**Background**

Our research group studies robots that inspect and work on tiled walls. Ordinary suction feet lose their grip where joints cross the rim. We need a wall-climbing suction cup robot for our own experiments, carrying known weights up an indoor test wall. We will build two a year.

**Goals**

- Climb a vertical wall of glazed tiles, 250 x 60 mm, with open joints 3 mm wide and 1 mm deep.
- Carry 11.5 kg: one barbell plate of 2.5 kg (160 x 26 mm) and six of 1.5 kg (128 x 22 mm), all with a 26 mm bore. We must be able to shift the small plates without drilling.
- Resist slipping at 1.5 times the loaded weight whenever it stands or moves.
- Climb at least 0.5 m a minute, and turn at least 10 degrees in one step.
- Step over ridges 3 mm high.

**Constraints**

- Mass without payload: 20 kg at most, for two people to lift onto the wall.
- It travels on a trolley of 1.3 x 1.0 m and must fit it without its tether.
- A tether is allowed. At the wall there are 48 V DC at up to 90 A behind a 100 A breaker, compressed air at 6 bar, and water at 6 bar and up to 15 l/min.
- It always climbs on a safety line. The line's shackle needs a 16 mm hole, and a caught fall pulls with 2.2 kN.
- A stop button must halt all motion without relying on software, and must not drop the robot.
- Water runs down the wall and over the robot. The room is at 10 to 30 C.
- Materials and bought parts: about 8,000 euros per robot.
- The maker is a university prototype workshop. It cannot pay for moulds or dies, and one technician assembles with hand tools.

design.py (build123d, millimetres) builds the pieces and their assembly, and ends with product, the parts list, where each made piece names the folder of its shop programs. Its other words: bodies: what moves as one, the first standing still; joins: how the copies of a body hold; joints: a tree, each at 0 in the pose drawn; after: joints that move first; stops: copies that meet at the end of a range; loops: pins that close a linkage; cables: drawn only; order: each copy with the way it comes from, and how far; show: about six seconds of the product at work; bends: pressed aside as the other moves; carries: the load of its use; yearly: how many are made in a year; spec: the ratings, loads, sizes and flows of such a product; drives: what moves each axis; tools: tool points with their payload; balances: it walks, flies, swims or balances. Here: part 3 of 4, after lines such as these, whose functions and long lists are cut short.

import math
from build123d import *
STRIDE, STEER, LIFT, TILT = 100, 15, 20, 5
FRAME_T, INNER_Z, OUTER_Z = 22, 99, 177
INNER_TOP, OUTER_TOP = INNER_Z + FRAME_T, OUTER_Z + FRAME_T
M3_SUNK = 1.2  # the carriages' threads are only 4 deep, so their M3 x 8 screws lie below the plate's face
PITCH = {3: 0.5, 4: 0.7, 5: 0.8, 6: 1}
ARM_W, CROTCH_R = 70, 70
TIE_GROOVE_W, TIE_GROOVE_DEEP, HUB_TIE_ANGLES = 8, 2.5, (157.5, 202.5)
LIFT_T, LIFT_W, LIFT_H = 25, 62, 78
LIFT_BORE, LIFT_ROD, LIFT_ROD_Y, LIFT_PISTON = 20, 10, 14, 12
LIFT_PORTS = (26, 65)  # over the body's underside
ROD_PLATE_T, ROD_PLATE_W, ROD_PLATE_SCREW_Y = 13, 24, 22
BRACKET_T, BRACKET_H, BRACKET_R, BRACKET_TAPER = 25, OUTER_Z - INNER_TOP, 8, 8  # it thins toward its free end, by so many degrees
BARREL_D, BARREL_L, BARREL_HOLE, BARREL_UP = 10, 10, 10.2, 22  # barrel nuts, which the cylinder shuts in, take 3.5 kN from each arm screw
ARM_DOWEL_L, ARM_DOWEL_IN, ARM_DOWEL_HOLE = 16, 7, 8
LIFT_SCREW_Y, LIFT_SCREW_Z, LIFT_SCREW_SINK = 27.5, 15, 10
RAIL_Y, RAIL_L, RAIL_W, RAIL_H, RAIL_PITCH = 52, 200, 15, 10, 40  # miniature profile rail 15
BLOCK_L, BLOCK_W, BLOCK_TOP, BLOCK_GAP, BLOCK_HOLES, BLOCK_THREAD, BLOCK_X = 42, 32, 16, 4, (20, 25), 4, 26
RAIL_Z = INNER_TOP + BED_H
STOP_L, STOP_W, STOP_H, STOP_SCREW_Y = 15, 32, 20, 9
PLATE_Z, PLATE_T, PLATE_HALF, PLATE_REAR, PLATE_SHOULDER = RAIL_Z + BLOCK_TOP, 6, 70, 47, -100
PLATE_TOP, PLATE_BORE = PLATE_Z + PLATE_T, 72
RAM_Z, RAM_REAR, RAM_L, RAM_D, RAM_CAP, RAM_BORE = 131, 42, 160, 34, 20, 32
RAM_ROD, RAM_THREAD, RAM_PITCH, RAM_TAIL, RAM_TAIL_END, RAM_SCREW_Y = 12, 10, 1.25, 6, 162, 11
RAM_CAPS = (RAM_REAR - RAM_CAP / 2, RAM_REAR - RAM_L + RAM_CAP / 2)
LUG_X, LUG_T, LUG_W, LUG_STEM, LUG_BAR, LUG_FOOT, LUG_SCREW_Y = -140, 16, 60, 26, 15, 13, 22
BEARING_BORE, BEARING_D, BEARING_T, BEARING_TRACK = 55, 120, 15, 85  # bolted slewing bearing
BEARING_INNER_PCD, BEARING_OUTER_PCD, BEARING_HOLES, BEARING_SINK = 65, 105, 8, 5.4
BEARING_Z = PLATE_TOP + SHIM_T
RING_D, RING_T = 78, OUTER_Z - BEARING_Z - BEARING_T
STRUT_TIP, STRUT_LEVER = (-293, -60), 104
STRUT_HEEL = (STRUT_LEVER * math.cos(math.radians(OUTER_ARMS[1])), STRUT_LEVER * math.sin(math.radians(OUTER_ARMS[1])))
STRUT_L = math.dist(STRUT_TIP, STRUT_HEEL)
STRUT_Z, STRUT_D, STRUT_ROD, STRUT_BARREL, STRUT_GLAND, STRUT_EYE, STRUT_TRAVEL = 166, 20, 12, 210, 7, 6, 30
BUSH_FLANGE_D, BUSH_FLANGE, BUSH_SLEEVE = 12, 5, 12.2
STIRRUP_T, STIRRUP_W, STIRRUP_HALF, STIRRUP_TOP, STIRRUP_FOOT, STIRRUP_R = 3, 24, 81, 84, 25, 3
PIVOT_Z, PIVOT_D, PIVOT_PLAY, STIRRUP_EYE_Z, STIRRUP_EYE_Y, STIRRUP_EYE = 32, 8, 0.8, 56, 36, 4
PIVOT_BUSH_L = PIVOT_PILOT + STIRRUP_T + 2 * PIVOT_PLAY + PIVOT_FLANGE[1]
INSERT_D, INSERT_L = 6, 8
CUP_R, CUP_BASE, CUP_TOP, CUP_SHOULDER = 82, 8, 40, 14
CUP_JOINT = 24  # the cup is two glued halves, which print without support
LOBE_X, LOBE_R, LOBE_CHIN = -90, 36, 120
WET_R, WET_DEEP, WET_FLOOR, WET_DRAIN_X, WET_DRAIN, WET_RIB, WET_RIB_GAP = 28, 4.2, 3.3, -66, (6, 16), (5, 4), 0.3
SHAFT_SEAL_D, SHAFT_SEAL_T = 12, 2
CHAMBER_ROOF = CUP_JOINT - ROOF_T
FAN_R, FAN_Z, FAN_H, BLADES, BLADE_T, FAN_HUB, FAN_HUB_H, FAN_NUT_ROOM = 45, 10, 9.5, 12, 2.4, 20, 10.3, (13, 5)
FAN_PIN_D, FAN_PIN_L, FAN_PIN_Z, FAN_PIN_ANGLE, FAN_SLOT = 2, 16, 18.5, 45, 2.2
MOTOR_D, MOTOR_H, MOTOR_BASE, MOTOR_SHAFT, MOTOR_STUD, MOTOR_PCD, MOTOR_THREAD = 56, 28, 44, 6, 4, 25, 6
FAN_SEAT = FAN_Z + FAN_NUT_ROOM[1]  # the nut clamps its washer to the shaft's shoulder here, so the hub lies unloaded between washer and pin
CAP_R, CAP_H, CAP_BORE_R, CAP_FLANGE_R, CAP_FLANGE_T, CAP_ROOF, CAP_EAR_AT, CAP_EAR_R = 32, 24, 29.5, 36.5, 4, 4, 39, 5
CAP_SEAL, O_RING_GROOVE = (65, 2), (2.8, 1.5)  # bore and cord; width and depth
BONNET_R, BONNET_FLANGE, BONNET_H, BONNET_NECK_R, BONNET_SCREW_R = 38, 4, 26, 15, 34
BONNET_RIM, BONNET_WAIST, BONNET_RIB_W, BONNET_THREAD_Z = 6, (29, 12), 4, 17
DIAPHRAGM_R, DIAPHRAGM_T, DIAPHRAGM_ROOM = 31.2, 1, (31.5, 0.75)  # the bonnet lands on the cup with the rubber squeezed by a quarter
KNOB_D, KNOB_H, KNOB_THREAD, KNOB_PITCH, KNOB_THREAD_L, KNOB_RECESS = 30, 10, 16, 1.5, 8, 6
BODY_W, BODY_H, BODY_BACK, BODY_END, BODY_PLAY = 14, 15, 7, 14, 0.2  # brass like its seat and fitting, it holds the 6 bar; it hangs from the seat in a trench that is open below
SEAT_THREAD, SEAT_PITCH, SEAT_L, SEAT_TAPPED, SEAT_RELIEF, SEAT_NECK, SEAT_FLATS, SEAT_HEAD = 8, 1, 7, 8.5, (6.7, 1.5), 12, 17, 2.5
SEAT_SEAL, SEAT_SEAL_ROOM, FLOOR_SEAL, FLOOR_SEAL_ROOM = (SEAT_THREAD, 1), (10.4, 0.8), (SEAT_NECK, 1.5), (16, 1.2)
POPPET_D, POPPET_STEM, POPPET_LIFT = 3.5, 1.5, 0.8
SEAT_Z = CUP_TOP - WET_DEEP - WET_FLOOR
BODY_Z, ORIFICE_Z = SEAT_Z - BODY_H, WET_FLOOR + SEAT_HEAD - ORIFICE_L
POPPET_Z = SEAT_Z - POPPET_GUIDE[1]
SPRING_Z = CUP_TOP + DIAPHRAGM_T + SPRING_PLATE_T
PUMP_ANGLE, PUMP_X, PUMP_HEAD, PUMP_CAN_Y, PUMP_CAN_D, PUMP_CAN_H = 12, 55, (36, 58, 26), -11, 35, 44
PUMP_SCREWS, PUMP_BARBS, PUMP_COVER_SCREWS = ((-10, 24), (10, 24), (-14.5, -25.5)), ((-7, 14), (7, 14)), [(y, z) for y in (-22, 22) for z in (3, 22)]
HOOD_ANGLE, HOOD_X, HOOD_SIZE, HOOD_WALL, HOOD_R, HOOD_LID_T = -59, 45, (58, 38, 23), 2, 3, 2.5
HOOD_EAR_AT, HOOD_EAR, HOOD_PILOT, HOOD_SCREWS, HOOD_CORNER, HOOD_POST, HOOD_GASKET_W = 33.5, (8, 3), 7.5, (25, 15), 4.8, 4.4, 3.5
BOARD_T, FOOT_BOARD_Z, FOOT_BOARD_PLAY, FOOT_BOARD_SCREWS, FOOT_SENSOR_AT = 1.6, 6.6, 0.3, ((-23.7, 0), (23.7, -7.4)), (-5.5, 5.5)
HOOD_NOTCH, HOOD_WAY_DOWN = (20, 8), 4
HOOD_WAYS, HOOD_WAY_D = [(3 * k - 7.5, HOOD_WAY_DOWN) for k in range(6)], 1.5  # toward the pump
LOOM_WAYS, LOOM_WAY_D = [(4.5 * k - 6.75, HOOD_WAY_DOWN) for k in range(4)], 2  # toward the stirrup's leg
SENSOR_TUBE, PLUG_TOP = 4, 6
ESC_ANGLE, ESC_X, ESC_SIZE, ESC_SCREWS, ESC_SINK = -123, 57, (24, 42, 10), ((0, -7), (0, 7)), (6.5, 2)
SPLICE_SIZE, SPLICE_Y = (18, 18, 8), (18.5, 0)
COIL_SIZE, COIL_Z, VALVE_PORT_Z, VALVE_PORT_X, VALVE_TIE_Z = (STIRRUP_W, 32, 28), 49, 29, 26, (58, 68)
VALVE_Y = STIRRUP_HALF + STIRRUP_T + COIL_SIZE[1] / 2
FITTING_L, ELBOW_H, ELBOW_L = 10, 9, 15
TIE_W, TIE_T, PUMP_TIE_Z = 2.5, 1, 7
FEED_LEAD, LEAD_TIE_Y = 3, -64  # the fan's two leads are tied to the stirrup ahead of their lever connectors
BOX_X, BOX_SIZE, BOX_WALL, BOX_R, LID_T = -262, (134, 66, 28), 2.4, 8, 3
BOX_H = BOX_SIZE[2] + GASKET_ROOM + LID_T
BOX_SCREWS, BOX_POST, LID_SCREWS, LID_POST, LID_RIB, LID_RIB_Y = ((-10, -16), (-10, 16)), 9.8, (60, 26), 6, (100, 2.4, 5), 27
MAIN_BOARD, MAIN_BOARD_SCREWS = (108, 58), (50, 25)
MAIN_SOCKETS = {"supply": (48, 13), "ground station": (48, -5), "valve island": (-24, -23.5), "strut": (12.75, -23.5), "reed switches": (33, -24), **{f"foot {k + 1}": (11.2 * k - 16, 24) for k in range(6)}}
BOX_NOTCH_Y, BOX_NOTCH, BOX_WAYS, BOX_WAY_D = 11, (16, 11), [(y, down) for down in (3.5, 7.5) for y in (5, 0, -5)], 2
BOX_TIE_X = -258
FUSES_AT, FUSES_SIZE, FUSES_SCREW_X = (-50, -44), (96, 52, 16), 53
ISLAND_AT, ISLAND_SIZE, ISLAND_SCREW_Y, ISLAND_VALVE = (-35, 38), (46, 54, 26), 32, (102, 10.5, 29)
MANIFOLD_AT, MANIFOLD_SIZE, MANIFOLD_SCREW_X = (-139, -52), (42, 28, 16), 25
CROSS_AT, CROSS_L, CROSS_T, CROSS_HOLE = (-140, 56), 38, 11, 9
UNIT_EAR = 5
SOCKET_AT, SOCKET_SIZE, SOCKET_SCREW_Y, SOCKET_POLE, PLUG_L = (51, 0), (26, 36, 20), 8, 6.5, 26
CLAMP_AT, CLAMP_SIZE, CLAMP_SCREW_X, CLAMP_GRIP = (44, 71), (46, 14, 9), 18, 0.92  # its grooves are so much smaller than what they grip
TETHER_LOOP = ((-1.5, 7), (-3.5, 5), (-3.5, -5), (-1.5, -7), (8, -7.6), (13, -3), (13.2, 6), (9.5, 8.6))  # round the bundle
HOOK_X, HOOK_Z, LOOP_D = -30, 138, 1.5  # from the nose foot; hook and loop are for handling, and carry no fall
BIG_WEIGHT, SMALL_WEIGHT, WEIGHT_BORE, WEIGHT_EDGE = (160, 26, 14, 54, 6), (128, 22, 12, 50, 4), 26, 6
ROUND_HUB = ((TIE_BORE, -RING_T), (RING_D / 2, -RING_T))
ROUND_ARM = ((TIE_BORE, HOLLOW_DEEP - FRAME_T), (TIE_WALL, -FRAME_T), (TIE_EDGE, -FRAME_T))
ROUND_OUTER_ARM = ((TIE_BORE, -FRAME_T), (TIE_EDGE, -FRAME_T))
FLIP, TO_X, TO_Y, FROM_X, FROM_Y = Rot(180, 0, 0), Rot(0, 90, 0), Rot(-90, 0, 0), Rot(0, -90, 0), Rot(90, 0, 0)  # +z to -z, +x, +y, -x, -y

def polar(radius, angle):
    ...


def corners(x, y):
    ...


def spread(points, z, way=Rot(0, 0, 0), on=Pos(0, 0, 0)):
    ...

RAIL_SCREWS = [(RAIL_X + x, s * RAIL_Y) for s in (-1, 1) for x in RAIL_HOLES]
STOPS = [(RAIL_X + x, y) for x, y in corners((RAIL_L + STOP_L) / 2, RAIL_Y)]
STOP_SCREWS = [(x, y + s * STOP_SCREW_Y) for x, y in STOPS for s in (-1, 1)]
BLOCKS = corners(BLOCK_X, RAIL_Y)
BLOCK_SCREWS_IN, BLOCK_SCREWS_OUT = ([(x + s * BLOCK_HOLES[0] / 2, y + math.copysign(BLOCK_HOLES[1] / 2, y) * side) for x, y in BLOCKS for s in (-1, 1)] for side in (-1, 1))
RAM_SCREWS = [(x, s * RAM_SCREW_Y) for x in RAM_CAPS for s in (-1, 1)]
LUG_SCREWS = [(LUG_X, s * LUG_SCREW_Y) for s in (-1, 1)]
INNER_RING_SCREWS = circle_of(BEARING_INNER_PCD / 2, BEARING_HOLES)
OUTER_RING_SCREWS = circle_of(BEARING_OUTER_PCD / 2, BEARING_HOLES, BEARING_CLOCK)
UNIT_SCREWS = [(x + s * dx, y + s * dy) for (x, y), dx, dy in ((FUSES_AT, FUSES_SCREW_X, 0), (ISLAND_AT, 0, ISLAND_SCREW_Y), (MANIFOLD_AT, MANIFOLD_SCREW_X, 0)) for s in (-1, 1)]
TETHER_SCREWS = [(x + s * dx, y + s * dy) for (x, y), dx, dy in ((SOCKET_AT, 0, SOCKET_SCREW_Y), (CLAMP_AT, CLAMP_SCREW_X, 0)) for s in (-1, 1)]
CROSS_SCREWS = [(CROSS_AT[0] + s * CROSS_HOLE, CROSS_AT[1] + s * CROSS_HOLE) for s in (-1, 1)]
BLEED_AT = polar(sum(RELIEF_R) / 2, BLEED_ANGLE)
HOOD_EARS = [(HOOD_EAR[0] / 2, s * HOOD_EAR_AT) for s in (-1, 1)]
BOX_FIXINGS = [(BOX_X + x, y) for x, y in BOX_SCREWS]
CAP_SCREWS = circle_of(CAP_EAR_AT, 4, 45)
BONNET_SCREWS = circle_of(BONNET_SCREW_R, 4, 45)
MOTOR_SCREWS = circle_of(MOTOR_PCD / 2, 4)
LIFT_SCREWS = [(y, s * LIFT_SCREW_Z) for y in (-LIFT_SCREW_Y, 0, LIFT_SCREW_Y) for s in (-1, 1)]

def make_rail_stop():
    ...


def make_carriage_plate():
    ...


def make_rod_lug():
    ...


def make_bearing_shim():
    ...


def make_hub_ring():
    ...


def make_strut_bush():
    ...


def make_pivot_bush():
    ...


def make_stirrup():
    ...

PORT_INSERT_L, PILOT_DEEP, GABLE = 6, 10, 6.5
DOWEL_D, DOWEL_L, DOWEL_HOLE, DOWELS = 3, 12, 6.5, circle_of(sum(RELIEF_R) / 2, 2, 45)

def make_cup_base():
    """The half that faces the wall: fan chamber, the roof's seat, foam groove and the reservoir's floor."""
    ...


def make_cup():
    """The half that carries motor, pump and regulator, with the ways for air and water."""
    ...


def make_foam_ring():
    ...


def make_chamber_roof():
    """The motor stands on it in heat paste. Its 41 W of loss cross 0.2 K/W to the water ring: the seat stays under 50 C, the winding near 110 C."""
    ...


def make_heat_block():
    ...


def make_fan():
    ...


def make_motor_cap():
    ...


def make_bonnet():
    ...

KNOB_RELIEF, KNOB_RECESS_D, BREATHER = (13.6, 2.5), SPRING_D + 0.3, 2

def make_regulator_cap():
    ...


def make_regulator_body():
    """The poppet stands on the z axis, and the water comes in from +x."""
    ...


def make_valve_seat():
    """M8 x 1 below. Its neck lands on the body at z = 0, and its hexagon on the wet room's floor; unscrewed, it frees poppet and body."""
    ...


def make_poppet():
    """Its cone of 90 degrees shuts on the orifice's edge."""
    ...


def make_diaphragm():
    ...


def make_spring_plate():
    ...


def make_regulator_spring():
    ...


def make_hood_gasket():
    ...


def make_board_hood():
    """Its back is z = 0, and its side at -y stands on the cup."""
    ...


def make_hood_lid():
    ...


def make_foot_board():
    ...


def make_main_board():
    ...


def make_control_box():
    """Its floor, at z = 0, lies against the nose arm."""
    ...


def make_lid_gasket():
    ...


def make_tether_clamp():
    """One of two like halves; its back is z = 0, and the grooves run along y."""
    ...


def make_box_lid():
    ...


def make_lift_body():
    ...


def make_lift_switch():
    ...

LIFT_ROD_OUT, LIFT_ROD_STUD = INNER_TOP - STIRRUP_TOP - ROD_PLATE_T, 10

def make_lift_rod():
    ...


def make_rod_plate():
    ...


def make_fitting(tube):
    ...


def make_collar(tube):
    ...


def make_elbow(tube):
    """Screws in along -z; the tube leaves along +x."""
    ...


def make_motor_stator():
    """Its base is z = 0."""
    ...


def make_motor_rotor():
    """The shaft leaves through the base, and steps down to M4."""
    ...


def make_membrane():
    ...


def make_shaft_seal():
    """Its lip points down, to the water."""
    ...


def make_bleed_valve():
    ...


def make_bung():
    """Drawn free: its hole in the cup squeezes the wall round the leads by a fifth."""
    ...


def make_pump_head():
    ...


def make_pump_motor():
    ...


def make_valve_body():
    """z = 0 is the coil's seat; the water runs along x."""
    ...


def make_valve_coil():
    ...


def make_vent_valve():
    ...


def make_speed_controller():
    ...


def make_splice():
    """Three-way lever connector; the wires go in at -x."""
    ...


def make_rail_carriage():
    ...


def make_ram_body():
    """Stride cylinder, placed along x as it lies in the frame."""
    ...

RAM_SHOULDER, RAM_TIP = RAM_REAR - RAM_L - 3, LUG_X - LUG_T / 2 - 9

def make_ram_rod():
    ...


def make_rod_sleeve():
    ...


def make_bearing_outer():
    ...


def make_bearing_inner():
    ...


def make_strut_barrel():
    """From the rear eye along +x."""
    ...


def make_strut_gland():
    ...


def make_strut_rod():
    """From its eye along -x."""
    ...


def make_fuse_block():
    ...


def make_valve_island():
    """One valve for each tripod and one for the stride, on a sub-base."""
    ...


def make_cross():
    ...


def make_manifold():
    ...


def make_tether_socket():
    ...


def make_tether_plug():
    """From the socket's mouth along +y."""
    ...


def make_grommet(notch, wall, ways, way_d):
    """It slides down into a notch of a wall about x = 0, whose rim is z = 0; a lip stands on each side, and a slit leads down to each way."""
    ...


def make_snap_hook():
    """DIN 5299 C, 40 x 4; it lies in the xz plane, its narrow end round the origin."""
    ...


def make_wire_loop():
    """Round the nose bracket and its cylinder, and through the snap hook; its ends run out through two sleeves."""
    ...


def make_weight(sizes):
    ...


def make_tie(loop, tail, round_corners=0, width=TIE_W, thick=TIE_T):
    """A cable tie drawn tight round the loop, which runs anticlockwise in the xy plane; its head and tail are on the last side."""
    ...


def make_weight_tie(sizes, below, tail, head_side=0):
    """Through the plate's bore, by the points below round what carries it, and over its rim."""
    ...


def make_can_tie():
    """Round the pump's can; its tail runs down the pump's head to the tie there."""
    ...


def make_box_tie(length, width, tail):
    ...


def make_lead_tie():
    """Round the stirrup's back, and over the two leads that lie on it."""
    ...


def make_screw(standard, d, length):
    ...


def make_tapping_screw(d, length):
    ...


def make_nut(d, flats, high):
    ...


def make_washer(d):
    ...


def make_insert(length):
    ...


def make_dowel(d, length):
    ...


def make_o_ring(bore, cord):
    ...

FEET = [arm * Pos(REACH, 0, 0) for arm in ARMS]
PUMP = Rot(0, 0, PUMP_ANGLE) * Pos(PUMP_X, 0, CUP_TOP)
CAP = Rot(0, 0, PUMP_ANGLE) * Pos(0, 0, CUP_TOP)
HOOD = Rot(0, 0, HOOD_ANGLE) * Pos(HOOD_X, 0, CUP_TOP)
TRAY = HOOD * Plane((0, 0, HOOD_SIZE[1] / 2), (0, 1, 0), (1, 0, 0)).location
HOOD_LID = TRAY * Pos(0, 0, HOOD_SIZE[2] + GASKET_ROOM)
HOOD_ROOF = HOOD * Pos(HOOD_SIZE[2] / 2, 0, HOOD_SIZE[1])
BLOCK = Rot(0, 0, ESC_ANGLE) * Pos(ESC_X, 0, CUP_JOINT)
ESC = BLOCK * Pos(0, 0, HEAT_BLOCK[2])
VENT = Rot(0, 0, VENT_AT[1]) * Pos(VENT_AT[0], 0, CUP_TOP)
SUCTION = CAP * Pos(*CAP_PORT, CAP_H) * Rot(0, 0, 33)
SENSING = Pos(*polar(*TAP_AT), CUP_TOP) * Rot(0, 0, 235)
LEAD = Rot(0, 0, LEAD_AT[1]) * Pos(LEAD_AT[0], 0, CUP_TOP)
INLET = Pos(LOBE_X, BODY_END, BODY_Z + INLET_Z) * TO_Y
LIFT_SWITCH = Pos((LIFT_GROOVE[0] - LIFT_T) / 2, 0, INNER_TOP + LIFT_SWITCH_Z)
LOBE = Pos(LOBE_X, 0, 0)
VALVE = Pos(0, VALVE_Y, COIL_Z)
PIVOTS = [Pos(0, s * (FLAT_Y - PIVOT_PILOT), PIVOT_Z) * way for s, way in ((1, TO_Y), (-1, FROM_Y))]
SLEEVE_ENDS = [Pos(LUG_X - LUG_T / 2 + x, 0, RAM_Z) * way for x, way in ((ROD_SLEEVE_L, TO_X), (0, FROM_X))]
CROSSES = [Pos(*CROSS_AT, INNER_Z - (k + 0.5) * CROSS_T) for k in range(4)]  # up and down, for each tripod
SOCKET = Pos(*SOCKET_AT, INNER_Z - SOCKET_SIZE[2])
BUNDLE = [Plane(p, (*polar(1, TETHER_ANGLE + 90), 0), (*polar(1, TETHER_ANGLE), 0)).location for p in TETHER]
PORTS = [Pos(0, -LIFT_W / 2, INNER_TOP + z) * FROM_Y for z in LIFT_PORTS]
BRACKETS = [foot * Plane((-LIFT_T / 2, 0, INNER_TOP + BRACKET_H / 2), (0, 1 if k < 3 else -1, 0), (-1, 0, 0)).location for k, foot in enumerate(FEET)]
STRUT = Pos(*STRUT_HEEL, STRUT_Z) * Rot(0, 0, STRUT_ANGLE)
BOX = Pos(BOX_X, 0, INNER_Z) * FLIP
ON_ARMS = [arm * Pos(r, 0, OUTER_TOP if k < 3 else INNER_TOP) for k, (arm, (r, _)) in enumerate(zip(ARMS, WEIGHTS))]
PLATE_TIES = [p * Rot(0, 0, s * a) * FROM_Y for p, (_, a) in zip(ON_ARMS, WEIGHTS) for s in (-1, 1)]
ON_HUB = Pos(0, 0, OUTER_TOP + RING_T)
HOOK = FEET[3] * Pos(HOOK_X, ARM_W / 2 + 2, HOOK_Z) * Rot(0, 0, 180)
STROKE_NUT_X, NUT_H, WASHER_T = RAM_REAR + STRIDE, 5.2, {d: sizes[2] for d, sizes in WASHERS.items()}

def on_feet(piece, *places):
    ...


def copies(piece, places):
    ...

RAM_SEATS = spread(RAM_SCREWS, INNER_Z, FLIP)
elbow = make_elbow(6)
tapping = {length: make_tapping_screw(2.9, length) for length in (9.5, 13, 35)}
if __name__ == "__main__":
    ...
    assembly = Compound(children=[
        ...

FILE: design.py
        *copies(make_screw("ISO4762", 3, 35), spread(RAIL_SCREWS, RAIL_Z + RAIL_H - 4.5)),  # Rail screw
        *copies(make_rail_carriage(), spread(BLOCKS, RAIL_Z)),  # Rail carriage
        *copies(make_rail_stop(), spread(STOPS, INNER_TOP)),  # Rail stop
        *copies(make_screw("ISO7380", 4, 35), spread(STOP_SCREWS, INNER_TOP + STOP_H)),  # Stop screw
        Pos(0, 0, RAM_Z) * make_ram_body(),  # Stride cylinder-1
        Pos(0, 0, RAM_Z) * make_ram_rod(),  # Stride rod-1
        *copies(make_screw("ISO4762", 5, 25), [p * Pos(0, 0, WASHER_T[5]) for p in RAM_SEATS]),  # Stride cylinder screw
        *copies(elbow, [Pos(x, RAM_D / 2, RAM_Z) * TO_Y * Rot(0, 0, 90) for x in RAM_CAPS]),  # Stride elbow
        *copies(make_nut(6, 10, NUT_H), [Pos(STROKE_NUT_X + x, 0, RAM_Z) * TO_X for x in (0, NUT_H + WASHER_T[6])]),  # Stroke nut
        Pos(STROKE_NUT_X + NUT_H, 0, RAM_Z) * TO_X * make_washer(6),  # Stroke washer-1
        Plane((LUG_X - LUG_T / 2, 0, RAM_Z), (0, 1, 0), (1, 0, 0)).location * make_rod_lug(),  # Rod lug-1
        Pos(LUG_X - LUG_T / 2, 0, RAM_Z) * TO_X * make_rod_sleeve(),  # Rod sleeve-1
        *copies(make_washer(10), SLEEVE_ENDS),  # Rod washer
        *copies(make_nut(10, 16, 5), [p * Pos(0, 0, WASHER_T[10]) for p in SLEEVE_ENDS]),  # Rod nut
        Pos(0, 0, PLATE_Z) * make_carriage_plate(),  # Carriage plate-1
        *copies(make_screw("ISO10642", 5, 20), spread(LUG_SCREWS, PLATE_TOP)),  # Lug screw
        *copies(make_screw("ISO10642", 3, 8), spread(BLOCK_SCREWS_IN, PLATE_TOP - M3_SUNK)),  # Sunk carriage screw
        *copies(make_washer(3), spread(BLOCK_SCREWS_OUT, PLATE_TOP)),  # Carriage washer
        *copies(make_screw("ISO7380", 3, 10), spread(BLOCK_SCREWS_OUT, PLATE_TOP + WASHER_T[3])),  # Carriage screw
        Pos(0, 0, PLATE_TOP) * make_bearing_shim(),  # Bearing shim-1
        Pos(0, 0, BEARING_Z) * make_bearing_outer(),  # Bearing outer ring-1
        Pos(0, 0, BEARING_Z) * make_bearing_inner(),  # Bearing inner ring-1
        *copies(make_screw("ISO4762", 5, 16), spread(OUTER_RING_SCREWS, BEARING_Z + BEARING_T - BEARING_SINK)),  # Bearing screw
        *copies(make_hub_ring(), [Pos(0, 0, OUTER_Z - RING_T), Pos(0, 0, OUTER_TOP)]),  # Hub ring
        *copies(make_screw("ISO4762", 5, 45), spread(INNER_RING_SCREWS, OUTER_TOP + RING_T)),  # Hub screw
        STRUT * make_strut_barrel(),  # Strut barrel-1
        STRUT * Pos(STRUT_BARREL, 0, 0) * TO_X * make_strut_gland(),  # Strut gland-1
        STRUT * Pos(STRUT_L, 0, 0) * make_strut_rod(),  # Strut rod-1
        *copies(make_strut_bush(), [Pos(*STRUT_TIP, PLATE_TOP), Pos(*STRUT_HEEL, OUTER_Z) * FLIP]),  # Strut bush
        Pos(*STRUT_TIP, PLATE_TOP + BUSH_FLANGE + BUSH_SLEEVE) * make_screw("ISO7380", 4, 22),  # Tip screw-1
        Pos(*STRUT_HEEL, OUTER_Z - BUSH_FLANGE - BUSH_SLEEVE) * FLIP * make_screw("ISO7380", 4, 45),  # Heel screw-1
        Pos(*STRUT_HEEL, OUTER_TOP) * make_washer(4),  # Heel washer-1
        Pos(*STRUT_HEEL, OUTER_TOP + WASHER_T[4]) * make_nut(4, 7, 5),  # Heel nut-1
        BOX * make_control_box(),  # Control box-1
        *copies(make_screw("ISO7380", 4, 12), spread(BOX_FIXINGS, INNER_Z - BOX_WALL, FLIP)),  # Box screw
        BOX * Pos(0, 0, BOX_POST) * make_main_board(),  # Main board-1
        *copies(tapping[9.5], spread(corners(*MAIN_BOARD_SCREWS), BOX_POST + BOARD_T, on=BOX)),  # Board screw

        *copies(make_grommet(BOX_NOTCH, BOX_WALL, BOX_WAYS, BOX_WAY_D), spread([((BOX_SIZE[0] - BOX_WALL) / 2, s * BOX_NOTCH_Y) for s in (-1, 1)], BOX_SIZE[2], on=BOX)),  # Grommet
        BOX * Pos(0, 0, BOX_SIZE[2]) * make_lid_gasket(),  # Lid gasket-1
        BOX * Pos(0, 0, BOX_H - LID_T) * make_box_lid(),  # Box lid-1
        *copies(tapping[13], spread(corners(*LID_SCREWS), BOX_H, on=BOX)),  # Lid screw
        Plane((BOX_TIE_X, 0, (INNER_TOP + INNER_Z - BOX_H) / 2), (0, 1, 0), (1, 0, 0)).location * make_box_tie(ARM_W, FRAME_T + BOX_H, 2),  # Box tie-1
        Pos(*FUSES_AT, INNER_Z) * FLIP * make_fuse_block(),  # Fuse block-1
        Pos(*ISLAND_AT, INNER_Z) * FLIP * make_valve_island(),  # Valve island-1
        Pos(*MANIFOLD_AT, INNER_Z) * FLIP * make_manifold(),  # Water manifold-1
        *copies(make_screw("ISO4762", 4, 16), spread(UNIT_SCREWS, INNER_Z - UNIT_EAR, FLIP)),  # Unit screw
        *copies(make_cross(), CROSSES),  # Air cross
        *copies(make_screw("ISO4762", 4, 55), spread(CROSS_SCREWS, INNER_Z - len(CROSSES) * CROSS_T, FLIP)),  # Cross screw
        SOCKET * make_tether_socket(),  # Tether socket-1
        SOCKET * Pos(0, SOCKET_SIZE[1] / 2, SOCKET_SIZE[2] / 2) * make_tether_plug(),  # Tether plug-1
        *copies(make_tether_clamp(), [Pos(*CLAMP_AT, INNER_Z) * FLIP, Pos(*CLAMP_AT, INNER_Z - 2 * CLAMP_SIZE[2])]),  # Tether clamp
        *copies(make_screw("ISO4762", 4, 30), spread(TETHER_SCREWS[:2], INNER_Z - SOCKET_SIZE[2], FLIP) + spread(TETHER_SCREWS[2:], INNER_Z - 2 * CLAMP_SIZE[2], FLIP)),  # Tether screw
        *copies(make_tie(TETHER_LOOP, 3), BUNDLE[1:4]),  # Tether tie
        *on_feet(make_lift_body(), Pos(0, 0, INNER_TOP)),  # Lift cylinder
        *on_feet(make_lift_rod(), *spread([(0, -LIFT_ROD_Y), (0, LIFT_ROD_Y)], STIRRUP_TOP + ROD_PLATE_T)),  # Lift rod
        *on_feet(make_rod_plate(), Pos(0, 0, STIRRUP_TOP)),  # Rod plate
        *on_feet(make_lift_switch(), LIFT_SWITCH),  # Lift switch
        *copies(make_screw("ISO4762", 4, 25), [p for bracket in BRACKETS for p in spread(LIFT_SCREWS, BRACKET_T - LIFT_SCREW_SINK, on=bracket)]),  # Lift cylinder screw
        *on_feet(make_fitting(4), *PORTS),  # Fitting
        *on_feet(make_collar(4), *[p * Pos(0, 0, FITTING_L) for p in PORTS]),  # Fitting collar
        *on_feet(make_stirrup(), Pos(0, 0, STIRRUP_TOP)),  # Stirrup
        *on_feet(make_screw("ISO4762", 4, 16), *spread([(0, -ROD_PLATE_SCREW_Y), (0, ROD_PLATE_SCREW_Y)], STIRRUP_TOP - STIRRUP_T, FLIP)),  # Stirrup screw
        *on_feet(make_valve_body(), VALVE),  # Water valve
        *on_feet(make_valve_coil(), VALVE),  # Water valve coil
        *on_feet(make_collar(6), *[Pos(s * VALVE_PORT_X, VALVE_Y, VALVE_PORT_Z) * way for s, way in ((1, TO_X), (-1, FROM_X))]),  # Water valve collar
        *on_feet(make_box_tie(COIL_SIZE[1] + STIRRUP_T, STIRRUP_W, 1), *[Pos(0, VALVE_Y - STIRRUP_T / 2, z) * Rot(0, 0, -90) for z in VALVE_TIE_Z]),  # Valve tie
        *on_feet(make_lead_tie(), Pos(0, LEAD_TIE_Y, STIRRUP_TOP) * FROM_Y),  # Lead tie
        *on_feet(make_cup_base(), Pos(0, 0, 0)),  # Cup base
        *on_feet(make_chamber_roof(), Pos(0, 0, CHAMBER_ROOF)),  # Chamber roof
        *on_feet(make_shaft_seal(), Pos(0, 0, CUP_JOINT - SHAFT_SEAL_T)),  # Shaft seal
        *on_feet(make_bleed_valve(), Pos(*BLEED_AT, CUP_BASE)),  # Bleed valve
        *on_feet(make_heat_block(), BLOCK),  # Heat block
        *on_feet(make_dowel(DOWEL_D, DOWEL_L), *spread(DOWELS, CUP_JOINT - DOWEL_L / 2)),  # Cup dowel
        *on_feet(make_cup(), Pos(0, 0, 0)),  # Cup
        *on_feet(make_foam_ring(), Pos(0, 0, 0)),  # Foam ring
        *on_feet(make_insert(INSERT_L), *PIVOTS),  # Pivot insert
        *on_feet(make_insert(PORT_INSERT_L), VENT, SENSING, SUCTION),  # Port insert
        *on_feet(make_pivot_bush(), *PIVOTS),  # Pivot bush
        *on_feet(make_screw("ISO7380", 5, 16), *[p * Pos(0, 0, PIVOT_BUSH_L) for p in PIVOTS]),  # Pivot screw
        *on_feet(make_motor_cap(), CAP),  # Motor cap
        *on_feet(make_membrane(), Pos(0, 0, CHAMBER_ROOF)),  # Water trap membrane
        *on_feet(make_o_ring(*CAP_SEAL), Pos(0, 0, CUP_TOP + O_RING_GROOVE[1] / 2)),  # Cap seal
        *on_feet(tapping[13], *spread(CAP_SCREWS, CAP_FLANGE_T, on=CAP)),  # Cap screw
        *on_feet(make_motor_stator(), Pos(0, 0, CUP_JOINT)),  # Fan motor stator
        *on_feet(make_motor_rotor(), Pos(0, 0, CUP_JOINT)),  # Fan motor rotor
        *on_feet(make_screw("ISO10642", 3, 8), *spread(MOTOR_SCREWS, CHAMBER_ROOF, FLIP)),  # Motor screw
        *on_feet(make_bung(), LEAD),  # Lead seal
        *on_feet(make_dowel(FAN_PIN_D, FAN_PIN_L), Rot(0, 0, FAN_PIN_ANGLE) * Pos(-FAN_PIN_L / 2, 0, FAN_PIN_Z) * TO_X),  # Fan pin
        *on_feet(make_fan(), Pos(0, 0, FAN_Z)),  # Fan
        *on_feet(make_washer("4 large"), Pos(0, 0, FAN_SEAT) * FLIP),  # Fan washer
        *on_feet(make_nut(MOTOR_STUD, 7, 3.2), Pos(0, 0, FAN_SEAT - WASHER_T["4 large"]) * FLIP),  # Fan nut
        *on_feet(make_regulator_body(), LOBE * Pos(0, 0, BODY_Z) * Rot(0, 0, 90)),  # Regulator body
        *on_feet(make_fitting(6), INLET),  # Inlet fitting
        *on_feet(make_collar(6), INLET * Pos(0, 0, FITTING_L)),  # Inlet collar
        *on_feet(make_poppet(), LOBE * Pos(0, 0, POPPET_Z)),  # Poppet
        *on_feet(make_o_ring(*SEAT_SEAL), LOBE * Pos(0, 0, SEAT_Z - SEAT_SEAL_ROOM[1] / 2)),  # Seat seal
        *on_feet(make_o_ring(*FLOOR_SEAL), LOBE * Pos(0, 0, SEAT_Z + WET_FLOOR - FLOOR_SEAL_ROOM[1] / 2)),  # Floor seal
        *on_feet(make_valve_seat(), LOBE * Pos(0, 0, SEAT_Z)),  # Valve seat
        *on_feet(make_diaphragm(), LOBE * Pos(0, 0, CUP_TOP)),  # Diaphragm
        *on_feet(make_spring_plate(), LOBE * Pos(0, 0, CUP_TOP + DIAPHRAGM_T)),  # Spring plate
        *on_feet(make_regulator_spring(), LOBE * Pos(0, 0, SPRING_Z)),  # Regulator spring
        *on_feet(make_bonnet(), LOBE * Pos(0, 0, CUP_TOP)),  # Bonnet
        *on_feet(tapping[13], *spread(BONNET_SCREWS, CUP_TOP + BONNET_FLANGE, on=LOBE)),  # Bonnet screw
        *on_feet(make_regulator_cap(), LOBE * Pos(0, 0, CUP_TOP + BONNET_H)),  # Regulator cap
        *on_feet(make_pump_head(), PUMP),  # Pump head
        *on_feet(make_pump_motor(), PUMP * Pos(0, PUMP_CAN_Y, PUMP_HEAD[2])),  # Pump motor
        *on_feet(tapping[35], *spread(PUMP_SCREWS, PUMP_HEAD[2], on=PUMP)),  # Pump screw
        *on_feet(make_box_tie(*PUMP_HEAD[:2], 1), PUMP * Pos(0, 0, PUMP_TIE_Z) * Rot(0, 0, 180)),  # Pump tie
        *on_feet(make_can_tie(), PUMP * Pos(0, PUMP_CAN_Y, PUMP_HEAD[2])),  # Can tie
        *on_feet(elbow, SUCTION),  # Cup elbow
        *on_feet(make_elbow(SENSOR_TUBE), SENSING),  # Sensor elbow
        *on_feet(make_vent_valve(), VENT),  # Vent valve
        *on_feet(make_speed_controller(), ESC),  # Speed controller
        *on_feet(make_screw("ISO7380", 3, 16), *spread(ESC_SCREWS, ESC_SIZE[2] - ESC_SINK[1], on=ESC)),  # Controller screw
        *on_feet(make_board_hood(), TRAY),  # Board hood
        *on_feet(tapping[9.5], *spread(HOOD_EARS, HOOD_EAR[1], on=HOOD)),  # Hood screw
        *on_feet(make_foot_board(), TRAY * Pos(0, 0, FOOT_BOARD_Z)),  # Foot board
        *on_feet(make_tapping_screw(2.2, 6.5), *spread(FOOT_BOARD_SCREWS, FOOT_BOARD_Z + BOARD_T, on=TRAY)),  # Foot board screw
        *on_feet(make_grommet(HOOD_NOTCH, HOOD_WALL, HOOD_WAYS, HOOD_WAY_D), TRAY * Pos((HOOD_SIZE[0] - HOOD_WALL) / 2, 0, HOOD_SIZE[2])),  # Hood grommet
        *on_feet(make_grommet(HOOD_NOTCH, HOOD_WALL, LOOM_WAYS, LOOM_WAY_D), TRAY * Pos((HOOD_WALL - HOOD_SIZE[0]) / 2, 0, HOOD_SIZE[2])),  # Loom grommet
        *on_feet(make_hood_gasket(), TRAY * Pos(0, 0, HOOD_SIZE[2])),  # Hood gasket
        *on_feet(make_hood_lid(), HOOD_LID),  # Hood lid
        *on_feet(make_tapping_screw(2.2, 9.5), *spread(corners(*HOOD_SCREWS), HOOD_LID_T, on=HOOD_LID)),  # Hood lid screw
        *on_feet(make_splice(), *spread([(0, y) for y in SPLICE_Y], 0, Rot(0, 0, 180), HOOD_ROOF)),  # Lever connector
        ON_HUB * make_weight(BIG_WEIGHT),  # Large barbell plate-1
        *copies(make_weight_tie(BIG_WEIGHT, ROUND_HUB, 2, head_side=1), [ON_HUB * Rot(0, 0, a) * FROM_Y for a in HUB_TIE_ANGLES]),  # Hub tie
        *copies(make_weight(SMALL_WEIGHT), ON_ARMS),  # Barbell plate
        *copies(make_weight_tie(SMALL_WEIGHT, ROUND_ARM, 6), PLATE_TIES[6:]),  # Plate tie
        *copies(make_weight_tie(SMALL_WEIGHT, ROUND_OUTER_ARM, 6), PLATE_TIES[:6]),  # Outer plate tie
        HOOK * make_snap_hook(),  # Snap hook-1
        FEET[3] * Pos(0, 0, HOOK_Z) * make_wire_loop(),  # Wire loop-1
    ])


def made(folder, material, finish, **more):
    return {"folder": folder, "material": material, "finish": finish, **more}


def unit(name, material, finish, grams, *threads, **more):
    return {"bought": name, "material": material, "finish": finish, "grams": grams, **({"threads": list(threads)} if threads else {}), **more}


def thread(d, start, end, male=False, pitch=None):
    return {"male": male, "d": d, "pitch": pitch or PITCH[d], "from": list(start), "to": list(end)}


ABS, POM, ALUMINIUM, STAINLESS, BRONZE, BRASS = "ABS", "acetal (POM)", "aluminium 6061-T6", "stainless steel 304", "phosphor bronze", "brass C360"
FERRITIC = "stainless steel 430"  # yields at 280 MPa; a stirrup sees 160 with the foot's shear and peel together
PHENOLIC = "phenolic laminate"  # black, on cotton cloth, 7 GPa: an outer arm gives 0.05 mm/N at its foot
BLACK, BLUE, WHITE = "black plastic", "#2f4fd0 plastic", "#f2f2f5 plastic"
TWIN_ROD = "twin-rod guided air cylinder 20 x 20, stainless rods, with a sealed reed switch, 377 N at 6 bar"
RAM = "round air cylinder 32 x 100, stainless, rubber end cushions, direct mount, through rod with stroke nuts, two reed switches, 465 N at 6 bar"
SLEWING = "wire-race slewing bearing 55 x 120 x 15, aluminium rings, stainless races and rollers, sealed, tilting moment 150 N m"
ACTUATOR = "pen-type linear actuator 20 x 60, 24 V 10 W, 150 N, 10 mm/s, self-locking screw, with end switches and potentiometer"
MOTOR = "brushless outrunner motor 5008, 170 KV, 48 V 600 W, 0.27 ohm, potted class H winding, stainless bearings, shaft 6 through the base with cross hole and M4 end"
VACUUM_PUMP = "diaphragm vacuum pump 24 V 10 W, -90 kPa"
WATER_VALVE = "water solenoid valve 2/2, 24 V 5 W, push-in 6 mm, closed at rest"
PUSH_IN = "push-in fitting M5, 4 mm tube, straight, 10 bar"
INLET_FITTING = "push-in fitting M5, 6 mm tube, straight, hexagon socket, full bore, 10 bar"
CONNECTOR = "latching hybrid connector, socket and plug, two contacts of 100 A and five of 3 A, keyed, IP67"
PORT = thread(5, (0, 0, 0), (0, 0, -4), True)
ELBOW = unit("low swivel elbow M5 with push-in socket for tube 6 x 4, 10 bar", "pbt and brass", BLUE, 6, PORT)

PIECES = {
    "Inner frame": made("inner_frame", PHENOLIC, BLACK),
    "Outer frame": made("outer_frame", PHENOLIC, BLACK),
    "Arm bracket": made("arm_bracket", PHENOLIC, BLACK),
    "Rail bed": made("rail_bed", PHENOLIC, BLACK),
    "Rail stop": made("rail_stop", ALUMINIUM, "aluminium"),
    "Rod lug": made("rod_lug", ALUMINIUM, "aluminium"),
    "Carriage plate": made("carriage_plate", ALUMINIUM, "black anodised"),
    "Bearing shim": made("bearing_shim", STAINLESS, "stainless steel"),
    "Hub ring": made("hub_ring", ALUMINIUM, "black anodised"),
    "Strut bush": made("strut_bush", BRONZE, "bronze"),
    "Control box": made("control_box", "PETG", "#dcdce8 plastic"),
    "Box lid": made("box_lid", "PETG", "#dcdce8 plastic"),
    "Lid gasket": made("lid_gasket", "foam", "black rubber"),
    "Tether clamp": made("tether_clamp", ABS, BLACK),
    "Main board": made("main_board", "FR4", "green"),
    "Stirrup": made("stirrup", FERRITIC, "stainless steel"),
    "Pivot bush": made("pivot_bush", BRONZE, "bronze"),
    "Cup base": made("cup_base", ABS, WHITE),
    "Cup": made("cup", ABS, WHITE),
    "Chamber roof": made("chamber_roof", ALUMINIUM, "aluminium"),
    "Heat block": made("heat_block", ALUMINIUM, "aluminium"),
    "Foam ring": made("foam_ring", "foam", "black rubber"),
    "Motor cap": made("motor_cap", ABS, BLACK),
    "Fan": made("fan", ABS, WHITE),
    "Poppet": made("poppet", POM, WHITE),
    "Regulator body": made("regulator_body", BRASS, "brass", threads=[thread(SEAT_THREAD, (0, 0, BODY_H), (0, 0, BODY_H - SEAT_TAPPED), pitch=SEAT_PITCH)]),
    "Valve seat": made("valve_seat", BRASS, "brass", threads=[thread(SEAT_THREAD, (0, 0, -SEAT_RELIEF[1]), (0, 0, -SEAT_L), True, SEAT_PITCH)]),
    "Diaphragm": made("diaphragm", "rubber NBR", "black rubber"),
    "Spring plate": made("spring_plate", ABS, WHITE),
    "Regulator spring": made("regulator_spring", STAINLESS, "stainless steel"),
    "Bonnet": made("bonnet", ALUMINIUM, "#c2a856 anodised aluminium", threads=[thread(KNOB_THREAD, (0, 0, BONNET_H), (0, 0, BONNET_THREAD_Z + 1), pitch=KNOB_PITCH)]),
    "Regulator cap": made("regulator_cap", POM, BLACK, threads=[thread(KNOB_THREAD, (0, 0, -KNOB_RELIEF[1]), (0, 0, -KNOB_THREAD_L), True, KNOB_PITCH)]),
    "Foot board": made("foot_board", "FR4", "red"),
    "Board hood": made("board_hood", "PETG", "clear"),
    "Hood lid": made("hood_lid", "PETG", "clear"),
    "Hood gasket": made("hood_gasket", "foam", "black rubber"),
    "Rail": unit("profile rail miniature 15, stainless, 200 long", "stainless steel", "ground steel", 212),
    "Rail carriage": unit("ball carriage for profile rail miniature 15, standard, 4.61 kN", "stainless steel", "ground steel", 59, *[thread(3, (x, y, BLOCK_TOP), (x, y, BLOCK_TOP - BLOCK_THREAD)) for x, y in corners(BLOCK_HOLES[0] / 2, BLOCK_HOLES[1] / 2)]),
    "Stride cylinder": unit(RAM, "stainless steel and aluminium", "aluminium", 230, *[thread(5, (x, y, -RAM_D / 2), (x, y, 12 - RAM_D / 2)) for x, y in RAM_SCREWS], *[thread(5, (x, RAM_D / 2, 0), (x, RAM_D / 2 - 5, 0)) for x in RAM_CAPS]),
    "Stride rod": unit(RAM, "stainless steel", "chrome", 190, thread(RAM_THREAD, (RAM_SHOULDER, 0, 0), (RAM_TIP, 0, 0), True, RAM_PITCH), thread(6, (STROKE_NUT_X - 6, 0, 0), (RAM_TAIL_END, 0, 0), True)),
    "Stride elbow": ELBOW,
    "Rod sleeve": unit("spacer sleeve 13 x 10.2, 16.2 long, stainless", "stainless steel", "stainless steel", 6.5),
    "Cup elbow": ELBOW,
    "Sensor elbow": unit("low swivel elbow M5 with push-in socket for tube 4 x 2.5, 10 bar", "pbt and brass", BLUE, 4, PORT),
    "Bearing outer ring": unit(SLEWING, "aluminium and stainless steel", "aluminium", 245),
    "Bearing inner ring": unit(SLEWING, "aluminium and stainless steel", "aluminium", 165, *[thread(5, (x, y, BEARING_T), (x, y, 0)) for x, y in INNER_RING_SCREWS]),
    "Strut barrel": unit(ACTUATOR, "aluminium", "aluminium", 125, thread(16, (STRUT_BARREL, 0, 0), (STRUT_BARREL - STRUT_GLAND - 1, 0, 0), pitch=1)),
    "Strut gland": unit(ACTUATOR, "aluminium", "#c4c9d2 anodised aluminium", 5, thread(16, (0, 0, 0), (0, 0, -STRUT_GLAND), True, 1)),
    "Strut rod": unit(ACTUATOR, "stainless steel", "stainless steel", 45),
    "Lift cylinder": unit(TWIN_ROD, "aluminium", "aluminium", 235, *[thread(4, (-LIFT_T / 2, y, BRACKET_H / 2 + z), (LIFT_T / 2, y, BRACKET_H / 2 + z)) for y, z in LIFT_SCREWS], *[thread(5, (0, -LIFT_W / 2, z), (0, 5 - LIFT_W / 2, z)) for z in LIFT_PORTS]),
    "Lift rod": unit(TWIN_ROD, "stainless steel", "chrome", 45, thread(6, (0, 0, 0), (0, 0, -LIFT_ROD_STUD), True)),
    "Rod plate": unit(TWIN_ROD, "aluminium", "black anodised", 48, *[thread(d, (0, s * y, 0), (0, s * y, ROD_PLATE_T)) for s in (-1, 1) for d, y in ((4, ROD_PLATE_SCREW_Y), (6, LIFT_ROD_Y))]),
    "Lift switch": unit(TWIN_ROD, "pbt", BLACK, 1),
    "Fitting": unit(PUSH_IN, "brass", "brass", 4, PORT),
    "Fitting collar": unit(PUSH_IN, "pom", BLUE, 0.3),
    "Inlet fitting": unit(INLET_FITTING, "brass", "brass", 5, PORT),
    "Inlet collar": unit(INLET_FITTING, "pom", BLUE, 0.3),
    "Water valve": unit(WATER_VALVE, "pp", WHITE, 18),
    "Water valve coil": unit(WATER_VALVE, "copper and steel", "#3c4044 paint", 70),
    "Water valve collar": unit(WATER_VALVE, "pom", BLUE, 0.3),
    "Fan motor stator": unit(MOTOR, "copper on silicon steel", "copper", 82, *[thread(3, (x, y, 0), (x, y, MOTOR_THREAD)) for x, y in MOTOR_SCREWS]),
    "Fan motor rotor": unit(MOTOR, "aluminium and steel", "black anodised", 56, thread(MOTOR_STUD, (0, 0, FAN_SEAT - CUP_JOINT), (0, 0, FAN_Z - CUP_JOINT), True)),
    "Fan washer": unit("large washer ISO7093 M4, 12 x 1, stainless", "stainless steel", "stainless steel", 0.8),
    "Water trap membrane": unit("self-adhesive hydrophobic vent membrane, ring 70 x 36, PTFE 1 micron on a polyester fleece, water entry 130 kPa", "polyester", WHITE, 0.4),
    "Shaft seal": unit("rotary shaft seal 6 x 12 x 2, springless lip, FKM", "rubber FKM", "black rubber", 0.4),
    "Bleed valve": unit("cartridge check valve 8 x 5, bore 3, with a silicone flap, opens at 0.2 kPa, holds 2 bar", "pom", WHITE, 0.3),
    "Lead seal": unit("silicone wire seal for a hole of 10 and three leads of 2.6", "silicone", "black rubber", 0.7),
    "Hood grommet": unit("slide-in slit silicone grommet 20 x 8 for a wall of 2, six ways for leads of 1.5 to 2", "silicone", "#d8d8d8 rubber", 0.8),
    "Loom grommet": unit("slide-in slit silicone grommet 20 x 8 for a wall of 2, four ways for leads of 2 to 3", "silicone", "#d8d8d8 rubber", 0.8),
    "Pump head": unit(VACUUM_PUMP, "pa6", "#3a3d42 plastic", 95),
    "Pump motor": unit(VACUUM_PUMP, "steel and copper", "zinc steel", 175),
    "Vent valve": unit("miniature air solenoid valve 2/2, 24 V 1.5 W, M5 stud with gasket, closed at rest", "steel and copper", "zinc steel", 15, PORT),
    "Speed controller": unit("sensorless brushless speed controller 48 V 25 A, potted on an aluminium base with two holes for M3, 98% efficient, with bullet sockets, speed governor, a current limit set to 14 A, isolated signals and an enable input that feeds its gate drivers", "aluminium and epoxy", "black anodised", 28),
    "Lever connector": unit("lever connector, three ways, 4 mm2, 32 A", "pc and copper", "#e8622a plastic", 3),
    "Fuse block": unit("sealed fuse block IP67, 58 V 100 A, six mini blade fuses of 20 A, six of 2 A and one of 3 A under a gasketed cover, negative bus, sealed contacts, two M6 studs with boots", "pbt and copper", BLACK, 170),
    "Valve island": unit("pneumatic valve island IP65, three 5/3 solenoid valves of size 10, 24 V 1 W, closed middle, 8 bar, on a sub-base with push-in ports and exhaust restrictors", "aluminium and pa6", "#55595f plastic", 290),
    "Air cross": unit("push-in cross for tube 4, with mounting holes, 10 bar", "pbt", BLACK, 9),
    "Water manifold": unit("push-in manifold with strainer, one inlet of 10 and six outlets of 6, 10 bar", "pbt", BLACK, 35),
    "Tether socket": unit(CONNECTOR, "pa6 and copper", BLACK, 32),
    "Tether plug": unit(CONNECTOR, "pa6 and copper", BLACK, 26),
    "Grommet": unit("slide-in slit rubber grommet 16 x 11 for a wall of 2.4, six ways for leads of 2 to 3", "rubber", "black rubber", 1),
    "Stroke washer": unit("fender washer 6.4 x 24 x 1.6, stainless", "stainless steel", "stainless steel", 5),
    "Snap hook": unit("snap hook DIN 5299 C 40 x 4, 45 kg", "steel", "zinc steel", 9),
    "Wire loop": unit("stainless wire rope 1.5 mm, made up to a loop with two sleeves", "stainless steel", "stainless steel", 4),
    "Large barbell plate": unit("barbell plate 2.5 kg, bore 26", "cast iron", "#85888d steel", 2500, prop=True),
    "Barbell plate": unit("barbell plate 1.5 kg, bore 26", "cast iron", "#85888d steel", 1500, prop=True),
    **{name: unit("black nylon cable tie, 4.8 wide, drawn tight and trimmed, 220 N", "pa6", BLACK, 1.5) for name in ("Hub tie", "Plate tie", "Outer plate tie")},
    "Box tie": unit("black nylon cable tie, 2.5 wide, drawn tight, 80 N", "pa6", BLACK, 1),
    **{name: unit("white nylon cable tie, 2.5 wide, drawn tight and trimmed, 80 N", "pa6", WHITE, 0.5) for name in ("Valve tie", "Lead tie", "Pump tie", "Can tie", "Tether tie")},
    **{name: {"bought": f"ORING {bore}x{cord}"} for name, (bore, cord) in (("Cap seal", CAP_SEAL), ("Seat seal", SEAT_SEAL), ("Floor seal", FLOOR_SEAL))},
    "Cup dowel": {"bought": f"ISO2338 {DOWEL_D}x{DOWEL_L}", "finish": "stainless steel"},
    "Arm dowel": {"bought": f"ISO2338 {DOWEL_D}x{ARM_DOWEL_L}", "finish": "stainless steel"},
    "Barrel nut": unit("cross dowel barrel nut M5, 10 x 10, slotted", "stainless steel", "stainless steel", 4.9, thread(5, (-BARREL_D / 2, 0, -BARREL_L / 2), (BARREL_D / 2, 0, -BARREL_L / 2))),
    "Fan pin": {"bought": f"ISO2338 {FAN_PIN_D}x{FAN_PIN_L}", "finish": "stainless steel"},
    "Pivot insert": {"bought": f"INSERT M5x{INSERT_L}"},
    "Port insert": {"bought": f"INSERT M5x{PORT_INSERT_L}"},
    # A2 stainless; every thread in metal gets medium thread-locker
    **{name: {"bought": size, "finish": "stainless steel"} for size, names in {
        "ISO4762 M5x45": ["Arm screw", "Hub screw"], "ISO7380 M3x16": ["Controller screw"], "ISO4762 M3x35": ["Rail screw"], "ISO7380 M4x35": ["Stop screw"],
        "ISO4762 M5x25": ["Stride cylinder screw"], "ISO4032 M6": ["Stroke nut"], "ISO4035 M10x1.25": ["Rod nut"], "ISO10642 M3x8": ["Sunk carriage screw", "Motor screw"],
        "ISO7380 M3x10": ["Carriage screw"], "ISO7089 M3": ["Carriage washer"], "ISO4762 M5x16": ["Bearing screw"], "ISO7380 M4x22": ["Tip screw"], "ISO7380 M4x45": ["Heel screw"],
        "ISO7089 M4": ["Heel washer"], "ISO10511 M4": ["Heel nut"], "ISO7380 M4x12": ["Box screw"], "ISO4762 M4x16": ["Unit screw", "Stirrup screw"], "ISO4762 M4x25": ["Lift cylinder screw"],
        "ISO7380 M5x16": ["Pivot screw"], "ISO7089 M5": ["Frame washer"], "ISO7089 M10": ["Rod washer"], "ISO4032 M4": ["Fan nut"], "ISO4762 M4x30": ["Tether screw"], "ISO4762 M4x55": ["Cross screw"], "TAPPING 2.9x9.5": ["Board screw", "Hood screw"],
        "TAPPING 2.9x13": ["Cap screw", "Bonnet screw", "Lid screw"], "TAPPING 2.9x35": ["Pump screw"], "TAPPING 2.2x6.5": ["Foot board screw"], "TAPPING 2.2x9.5": ["Hood lid screw"]}.items() for name in names},
    "Lug screw": {"bought": "ISO10642 M5x20", "finish": "#2b2b2e stainless steel"},
}

LEGS = range(len(FEET))
CARRIER = ["outer frame"] * 3 + ["inner frame"] * 3

FOOT_PIECES = {"Cup base": 1, "Chamber roof": 1, "Cup dowel": 2, "Cup": 1, "Foam ring": 1, "Pivot insert": 2, "Port insert": 3, "Pivot bush": 2, "Pivot screw": 2,
               "Motor cap": 1, "Water trap membrane": 1, "Cap seal": 1, "Cap screw": 4, "Fan motor stator": 1, "Motor screw": 4, "Lead seal": 1,
               "Regulator body": 1, "Inlet fitting": 1, "Inlet collar": 1, "Seat seal": 1, "Floor seal": 1, "Can tie": 1, "Shaft seal": 1, "Bleed valve": 1, "Heat block": 1, "Controller screw": 2,
               "Hood gasket": 1, "Hood grommet": 1, "Loom grommet": 1, "Hood lid": 1, "Hood lid screw": 4, "Foot board screw": 2,
               "Valve seat": 1, "Diaphragm": 1, "Spring plate": 1, "Regulator spring": 1, "Bonnet": 1, "Bonnet screw": 4, "Regulator cap": 1, "Pump head": 1, "Pump motor": 1, "Pump screw": 3,
               "Pump tie": 1, "Cup elbow": 1, "Sensor elbow": 1, "Vent valve": 1, "Speed controller": 1, "Foot board": 1, "Board hood": 1, "Hood screw": 2, "Lever connector": 2}
STIRRUP_PIECES = {"Stirrup": 1, "Lift rod": 2, "Rod plate": 1, "Stirrup screw": 2, "Water valve": 1, "Water valve coil": 1, "Water valve collar": 2, "Valve tie": 2, "Lead tie": 1}
FAN_PIECES = {"Fan": 1, "Fan motor rotor": 1, "Fan pin": 1, "Fan washer": 1, "Fan nut": 1}
ARM_PIECES = {"Arm bracket": 1, "Barrel nut": 2, "Arm dowel": 2, "Lift cylinder": 1, "Lift switch": 1, "Lift cylinder screw": 6, "Fitting": 2, "Fitting collar": 2, "Barbell plate": 1}
PER_LEG = FOOT_PIECES | STIRRUP_PIECES | FAN_PIECES | ARM_PIECES | {"Poppet": 1}
ABOVE, BELOW = (0, 0, 1), (0, 0, -1)


def every(name, count):
    return [f"{name}-{n + 1}" for n in range(count)]


def of(k, *names):
    """The copies of these pieces on leg k."""
    return [f"{name}-{k * PER_LEG[name] + n + 1}" for name in names for n in range(PER_LEG[name])]


def at(place, *point):
    return [round(v, 3) for v in (place * Pos(*point)).position]


def along(k, *way):
    return [round(v, 6) for v in (FEET[k] * Pos(*way)).position - FEET[k].position]


def out_of_hood(k):
    return along(k, *polar(1, HOOD_ANGLE), 0)


def put(names, way=ABOVE, travel=50):
    return {"put": names, "from": list(way), "travel": travel}


def tied(name):
    return {"put": [name], "in_place": "tied"}


def leg_joints(k):
    """The wall sets a foot's tilt, and a lifted foot swings to a ledge; the water moves the poppet."""
    n = k + 1
    return [{"name": f"lift {n}", "type": "slide", "on": CARRIER[k], "moves": f"stirrup {n}", "at": at(FEET[k], 0, 0, INNER_TOP), "axis": ABOVE, "range": [0, LIFT]},
            {"name": f"tilt {n}", "type": "hinge", "on": f"stirrup {n}", "moves": f"foot {n}", "at": at(FEET[k], 0, 0, PIVOT_Z), "axis": along(k, 0, 1, 0), "range": [-TILT, TILT], "after": {f"lift {n}": LIFT}, "holds_by": "load"},
            {"name": f"fan {n}", "type": "hinge", "on": f"foot {n}", "moves": f"fan {n}", "at": at(FEET[k], 0, 0, CUP_JOINT), "axis": ABOVE},
            {"name": f"poppet {n}", "type": "slide", "on": f"foot {n}", "moves": f"poppet {n}", "at": at(FEET[k], LOBE_X, 0, SEAT_Z), "axis": ABOVE, "range": [0, POPPET_LIFT], "holds_by": "load"}]


def leg_stops(k):
    n, (rod, _) = k + 1, of(k, "Lift rod")
    return [*[{"joint": f"lift {n}", "at": v, "between": [rod, *of(k, "Lift cylinder")]} for v in (0, LIFT)],
            *[{"joint": f"tilt {n}", "at": v, "between": of(k, "Cup base", "Stirrup")} for v in (-TILT, TILT)],
            {"joint": f"poppet {n}", "at": 0, "between": of(k, "Poppet", "Regulator body")}, {"joint": f"poppet {n}", "at": POPPET_LIFT, "between": of(k, "Poppet", "Valve seat")}]


def leg_joins(k):
    base, cup, roof, cap, hood = of(k, "Cup base", "Cup", "Chamber roof", "Motor cap", "Board hood")
    ports = of(k, "Port insert")
    return [*[[part, base, "glue"] for part in of(k, "Foam ring", "Chamber roof", "Bleed valve")], *[[part, cup, "glue"] for part in of(k, "Cup base", "Chamber roof", "Heat block")],
            *[[part, roof, "glue"] for part in of(k, "Water trap membrane", "Heat block")],  # the block in heat-conducting epoxy
            [*of(k, "Lead seal"), cup, "press"], [*of(k, "Shaft seal"), roof, "press"], *[[dowel, *of(k, "Arm bracket"), "press"] for dowel in of(k, "Arm dowel")],
            *[[part, cup, "press"] for part in of(k, "Pivot insert") + ports[:2]], *[[part, cap, "press"] for part in ports[2:]],  # the knurled inserts are melted in, and the fittings' gaskets cover their seams
            *[[part, hood, "glue"] for part in of(k, "Lever connector")],  # foam tape, which peels off
            [*of(k, "Pump tie", "Pump head"), "tie"], [*of(k, "Can tie", "Pump motor"), "tie"], [*of(k, "Lead tie", "Stirrup"), "tie"],
            *[[tie, part, "tie"] for tie in of(k, "Valve tie") for part in of(k, "Stirrup", "Water valve coil")]]


def leg_group(k):
    n, sides, ports = k + 1, (along(k, 0, 1, 0), along(k, 0, -1, 0)), of(k, "Port insert")
    from_both_sides = lambda name: [put([part], side, 20) for part, side in zip(of(k, name), sides)]
    cap = [{"put": of(k, "Motor cap")}, put(ports[2:]), put(of(k, "Cup elbow")), put(of(k, "Cap seal"), BELOW)]
    hood = [{"put": of(k, "Board hood")}, *[put(of(k, name), out_of_hood(k), 30) for name in ("Foot board", "Foot board screw")]]
    bracket = [{"put": of(k, "Arm bracket")}, put(of(k, "Barrel nut"), along(k, 1, 0, 0), 20), put(of(k, "Arm dowel"), ABOVE if k < 3 else BELOW, 20)]
    body = [{"put": of(k, "Regulator body")}, put(of(k, "Inlet fitting", "Inlet collar"), sides[0], 20)]
    foot = [{"put": of(k, "Cup base")}, put(of(k, "Chamber roof", "Cup dowel")), put(of(k, "Shaft seal")), put(of(k, "Cup")), put(of(k, "Heat block")), *from_both_sides("Pivot insert"), put(ports[:2]),
            put(of(k, "Foam ring", "Bleed valve"), BELOW), put(of(k, "Fan motor stator", "Fan motor rotor")), put(of(k, "Motor screw", "Water trap membrane"), BELOW), put(of(k, "Lead seal")),
            {"put": of(k, "Fan pin"), "path": [along(k, *polar(2 * FAN_PIN_L, FAN_PIN_ANGLE), 0), (0, 0, -30)]},
            *[put(of(k, name), BELOW) for name in ("Fan", "Fan washer", "Fan nut")], put([f"@cap {n}"]), put(of(k, "Cap screw")), put([f"@body {n}"], BELOW),
            *[put(of(k, name)) for name in ("Poppet", "Seat seal", "Floor seal", "Valve seat", "Diaphragm", "Spring plate", "Regulator spring", "Bonnet", "Bonnet screw", "Regulator cap", "Vent valve", "Sensor elbow")],
            put([f"@hood {n}"]), *[put(of(k, name)) for name in ("Hood screw", "Lever connector", "Speed controller", "Controller screw")],
            put(of(k, "Pump head", "Pump motor")), put(of(k, "Pump screw"), travel=90), *map(tied, of(k, "Pump tie", "Can tie"))]
    leg = [{"put": of(k, "Lift cylinder", "Lift rod", "Rod plate", "Lift switch")}, *[put(list(pair), sides[1], 20) for pair in zip(of(k, "Fitting"), of(k, "Fitting collar"))],
           put(of(k, "Stirrup"), BELOW), put(of(k, "Stirrup screw"), BELOW), put([f"@foot {n}"], BELOW, 100), *from_both_sides("Pivot bush"), *from_both_sides("Pivot screw"),
           put(of(k, "Water valve", "Water valve coil", "Water valve collar"), sides[0]), *map(tied, of(k, "Valve tie"))]
    return [{"group": f"{name} {n}", "steps": steps} for name, steps in (("bracket", bracket), ("cap", cap), ("hood", hood), ("body", body), ("foot", foot), ("leg", leg))]


def leg_steps(k):
    """The leg comes from outside; its screws come from each side, between the frames."""
    screws, side = of(k, "Lift cylinder screw"), 1 if k < 3 else -1
    return [put([f"@leg {k + 1}"], along(k, 1, 0, 0), 160), *[{"put": pair, "path": [along(k, -35, 0, 0), along(k, 0, 70 * s, 0)]} for pair, s in ((screws[2:4], side), (screws[:2], -side), (screws[4:], side))]]


def closing_steps(k):
    """Once all of a foot's leads are plugged in and laid in the grommets' slits."""
    return [tied(*of(k, "Lead tie")), *[put(of(k, *names), out_of_hood(k), 20) for names in (("Hood grommet", "Loom grommet"), ("Hood gasket",), ("Hood lid",), ("Hood lid screw",))]]


def cable(d, finish, first, last, *stops):
    """Through stops of (body, place, x, y, z); it leaves along first and arrives along last, each in the axes of its stop's place."""
    points = [Vector(at(*stop[1:])) for stop in stops]
    ends = [Vector(at(stop[1], *way)) - stop[1].position for stop, way in ((stops[0], first), (stops[-1], last))]
    ways = [ends[0], *[(b - a).normalized() + (c - b).normalized() for a, b, c in zip(points, points[1:], points[2:])], ends[1]]
    return {"d": d, "finish": finish, "through": [[stop[0], list(p), [round(v, 3) for v in w.normalized()]] for stop, p, w in zip(stops, points, ways)]}


def run(body, place, *points):
    return [(body, place, *p) for p in points]


RED, DARK, TUBE, PURPLE, YELLOW = "#c8202c rubber", "black rubber", "clear", "#5a3d8c rubber", "#d8c24a rubber"
BASE, WORLD = "inner frame", Pos(0, 0, 0)
FUSES, ISLAND, MANIFOLD = (Pos(*p, INNER_Z) * FLIP for p in (FUSES_AT, ISLAND_AT, MANIFOLD_AT))
PLUS_X, MINUS_X, PLUS_Y, MINUS_Y = (1, 0, 0), (-1, 0, 0), (0, 1, 0), (0, -1, 0)
LOOMS = (((-240, -58),), ((-205, 95), (-205, -15)), ((-205, -160), (-185, -82)), *[((-225, -46),)] * 3)  # from each foot; the outer legs' hang in a bow, with slack for stride and steering
DETOURS = ((), ((-178, 30),), (), (), (), ((-104, 20), (-84, 82)))  # round the crosses and the valve island
CROSS_WAYS = ((270, (-112, 0)), (90, (-150, 98)), (180, (-184, 24)), (180, (-196, 54)), (270, (-110, -10)), (90, (-112, 102)))  # each leg's port of its crosses, and its tubes' way from there
LOOM_Z = 48


def out_of_box(socket, side, way, pin=0):
    """From a socket of the main board, under the lid, and out through one way of the grommet on that side."""
    x0, y0, top, wall = *MAIN_SOCKETS[socket], BOX_POST + BOARD_T + PLUG_TOP, BOX_SIZE[0] / 2
    y, z = side * BOX_NOTCH_Y + BOX_WAYS[way][0], BOX_SIZE[2] - BOX_WAYS[way][1]
    return run(BASE, BOX, (x0, y0 + pin, top), ((x0 + wall - 8) / 2, (y0 + y) / 2, top + 7), (wall - 5, y, z), (wall + 3, y, z), (wall + 13, y, z))
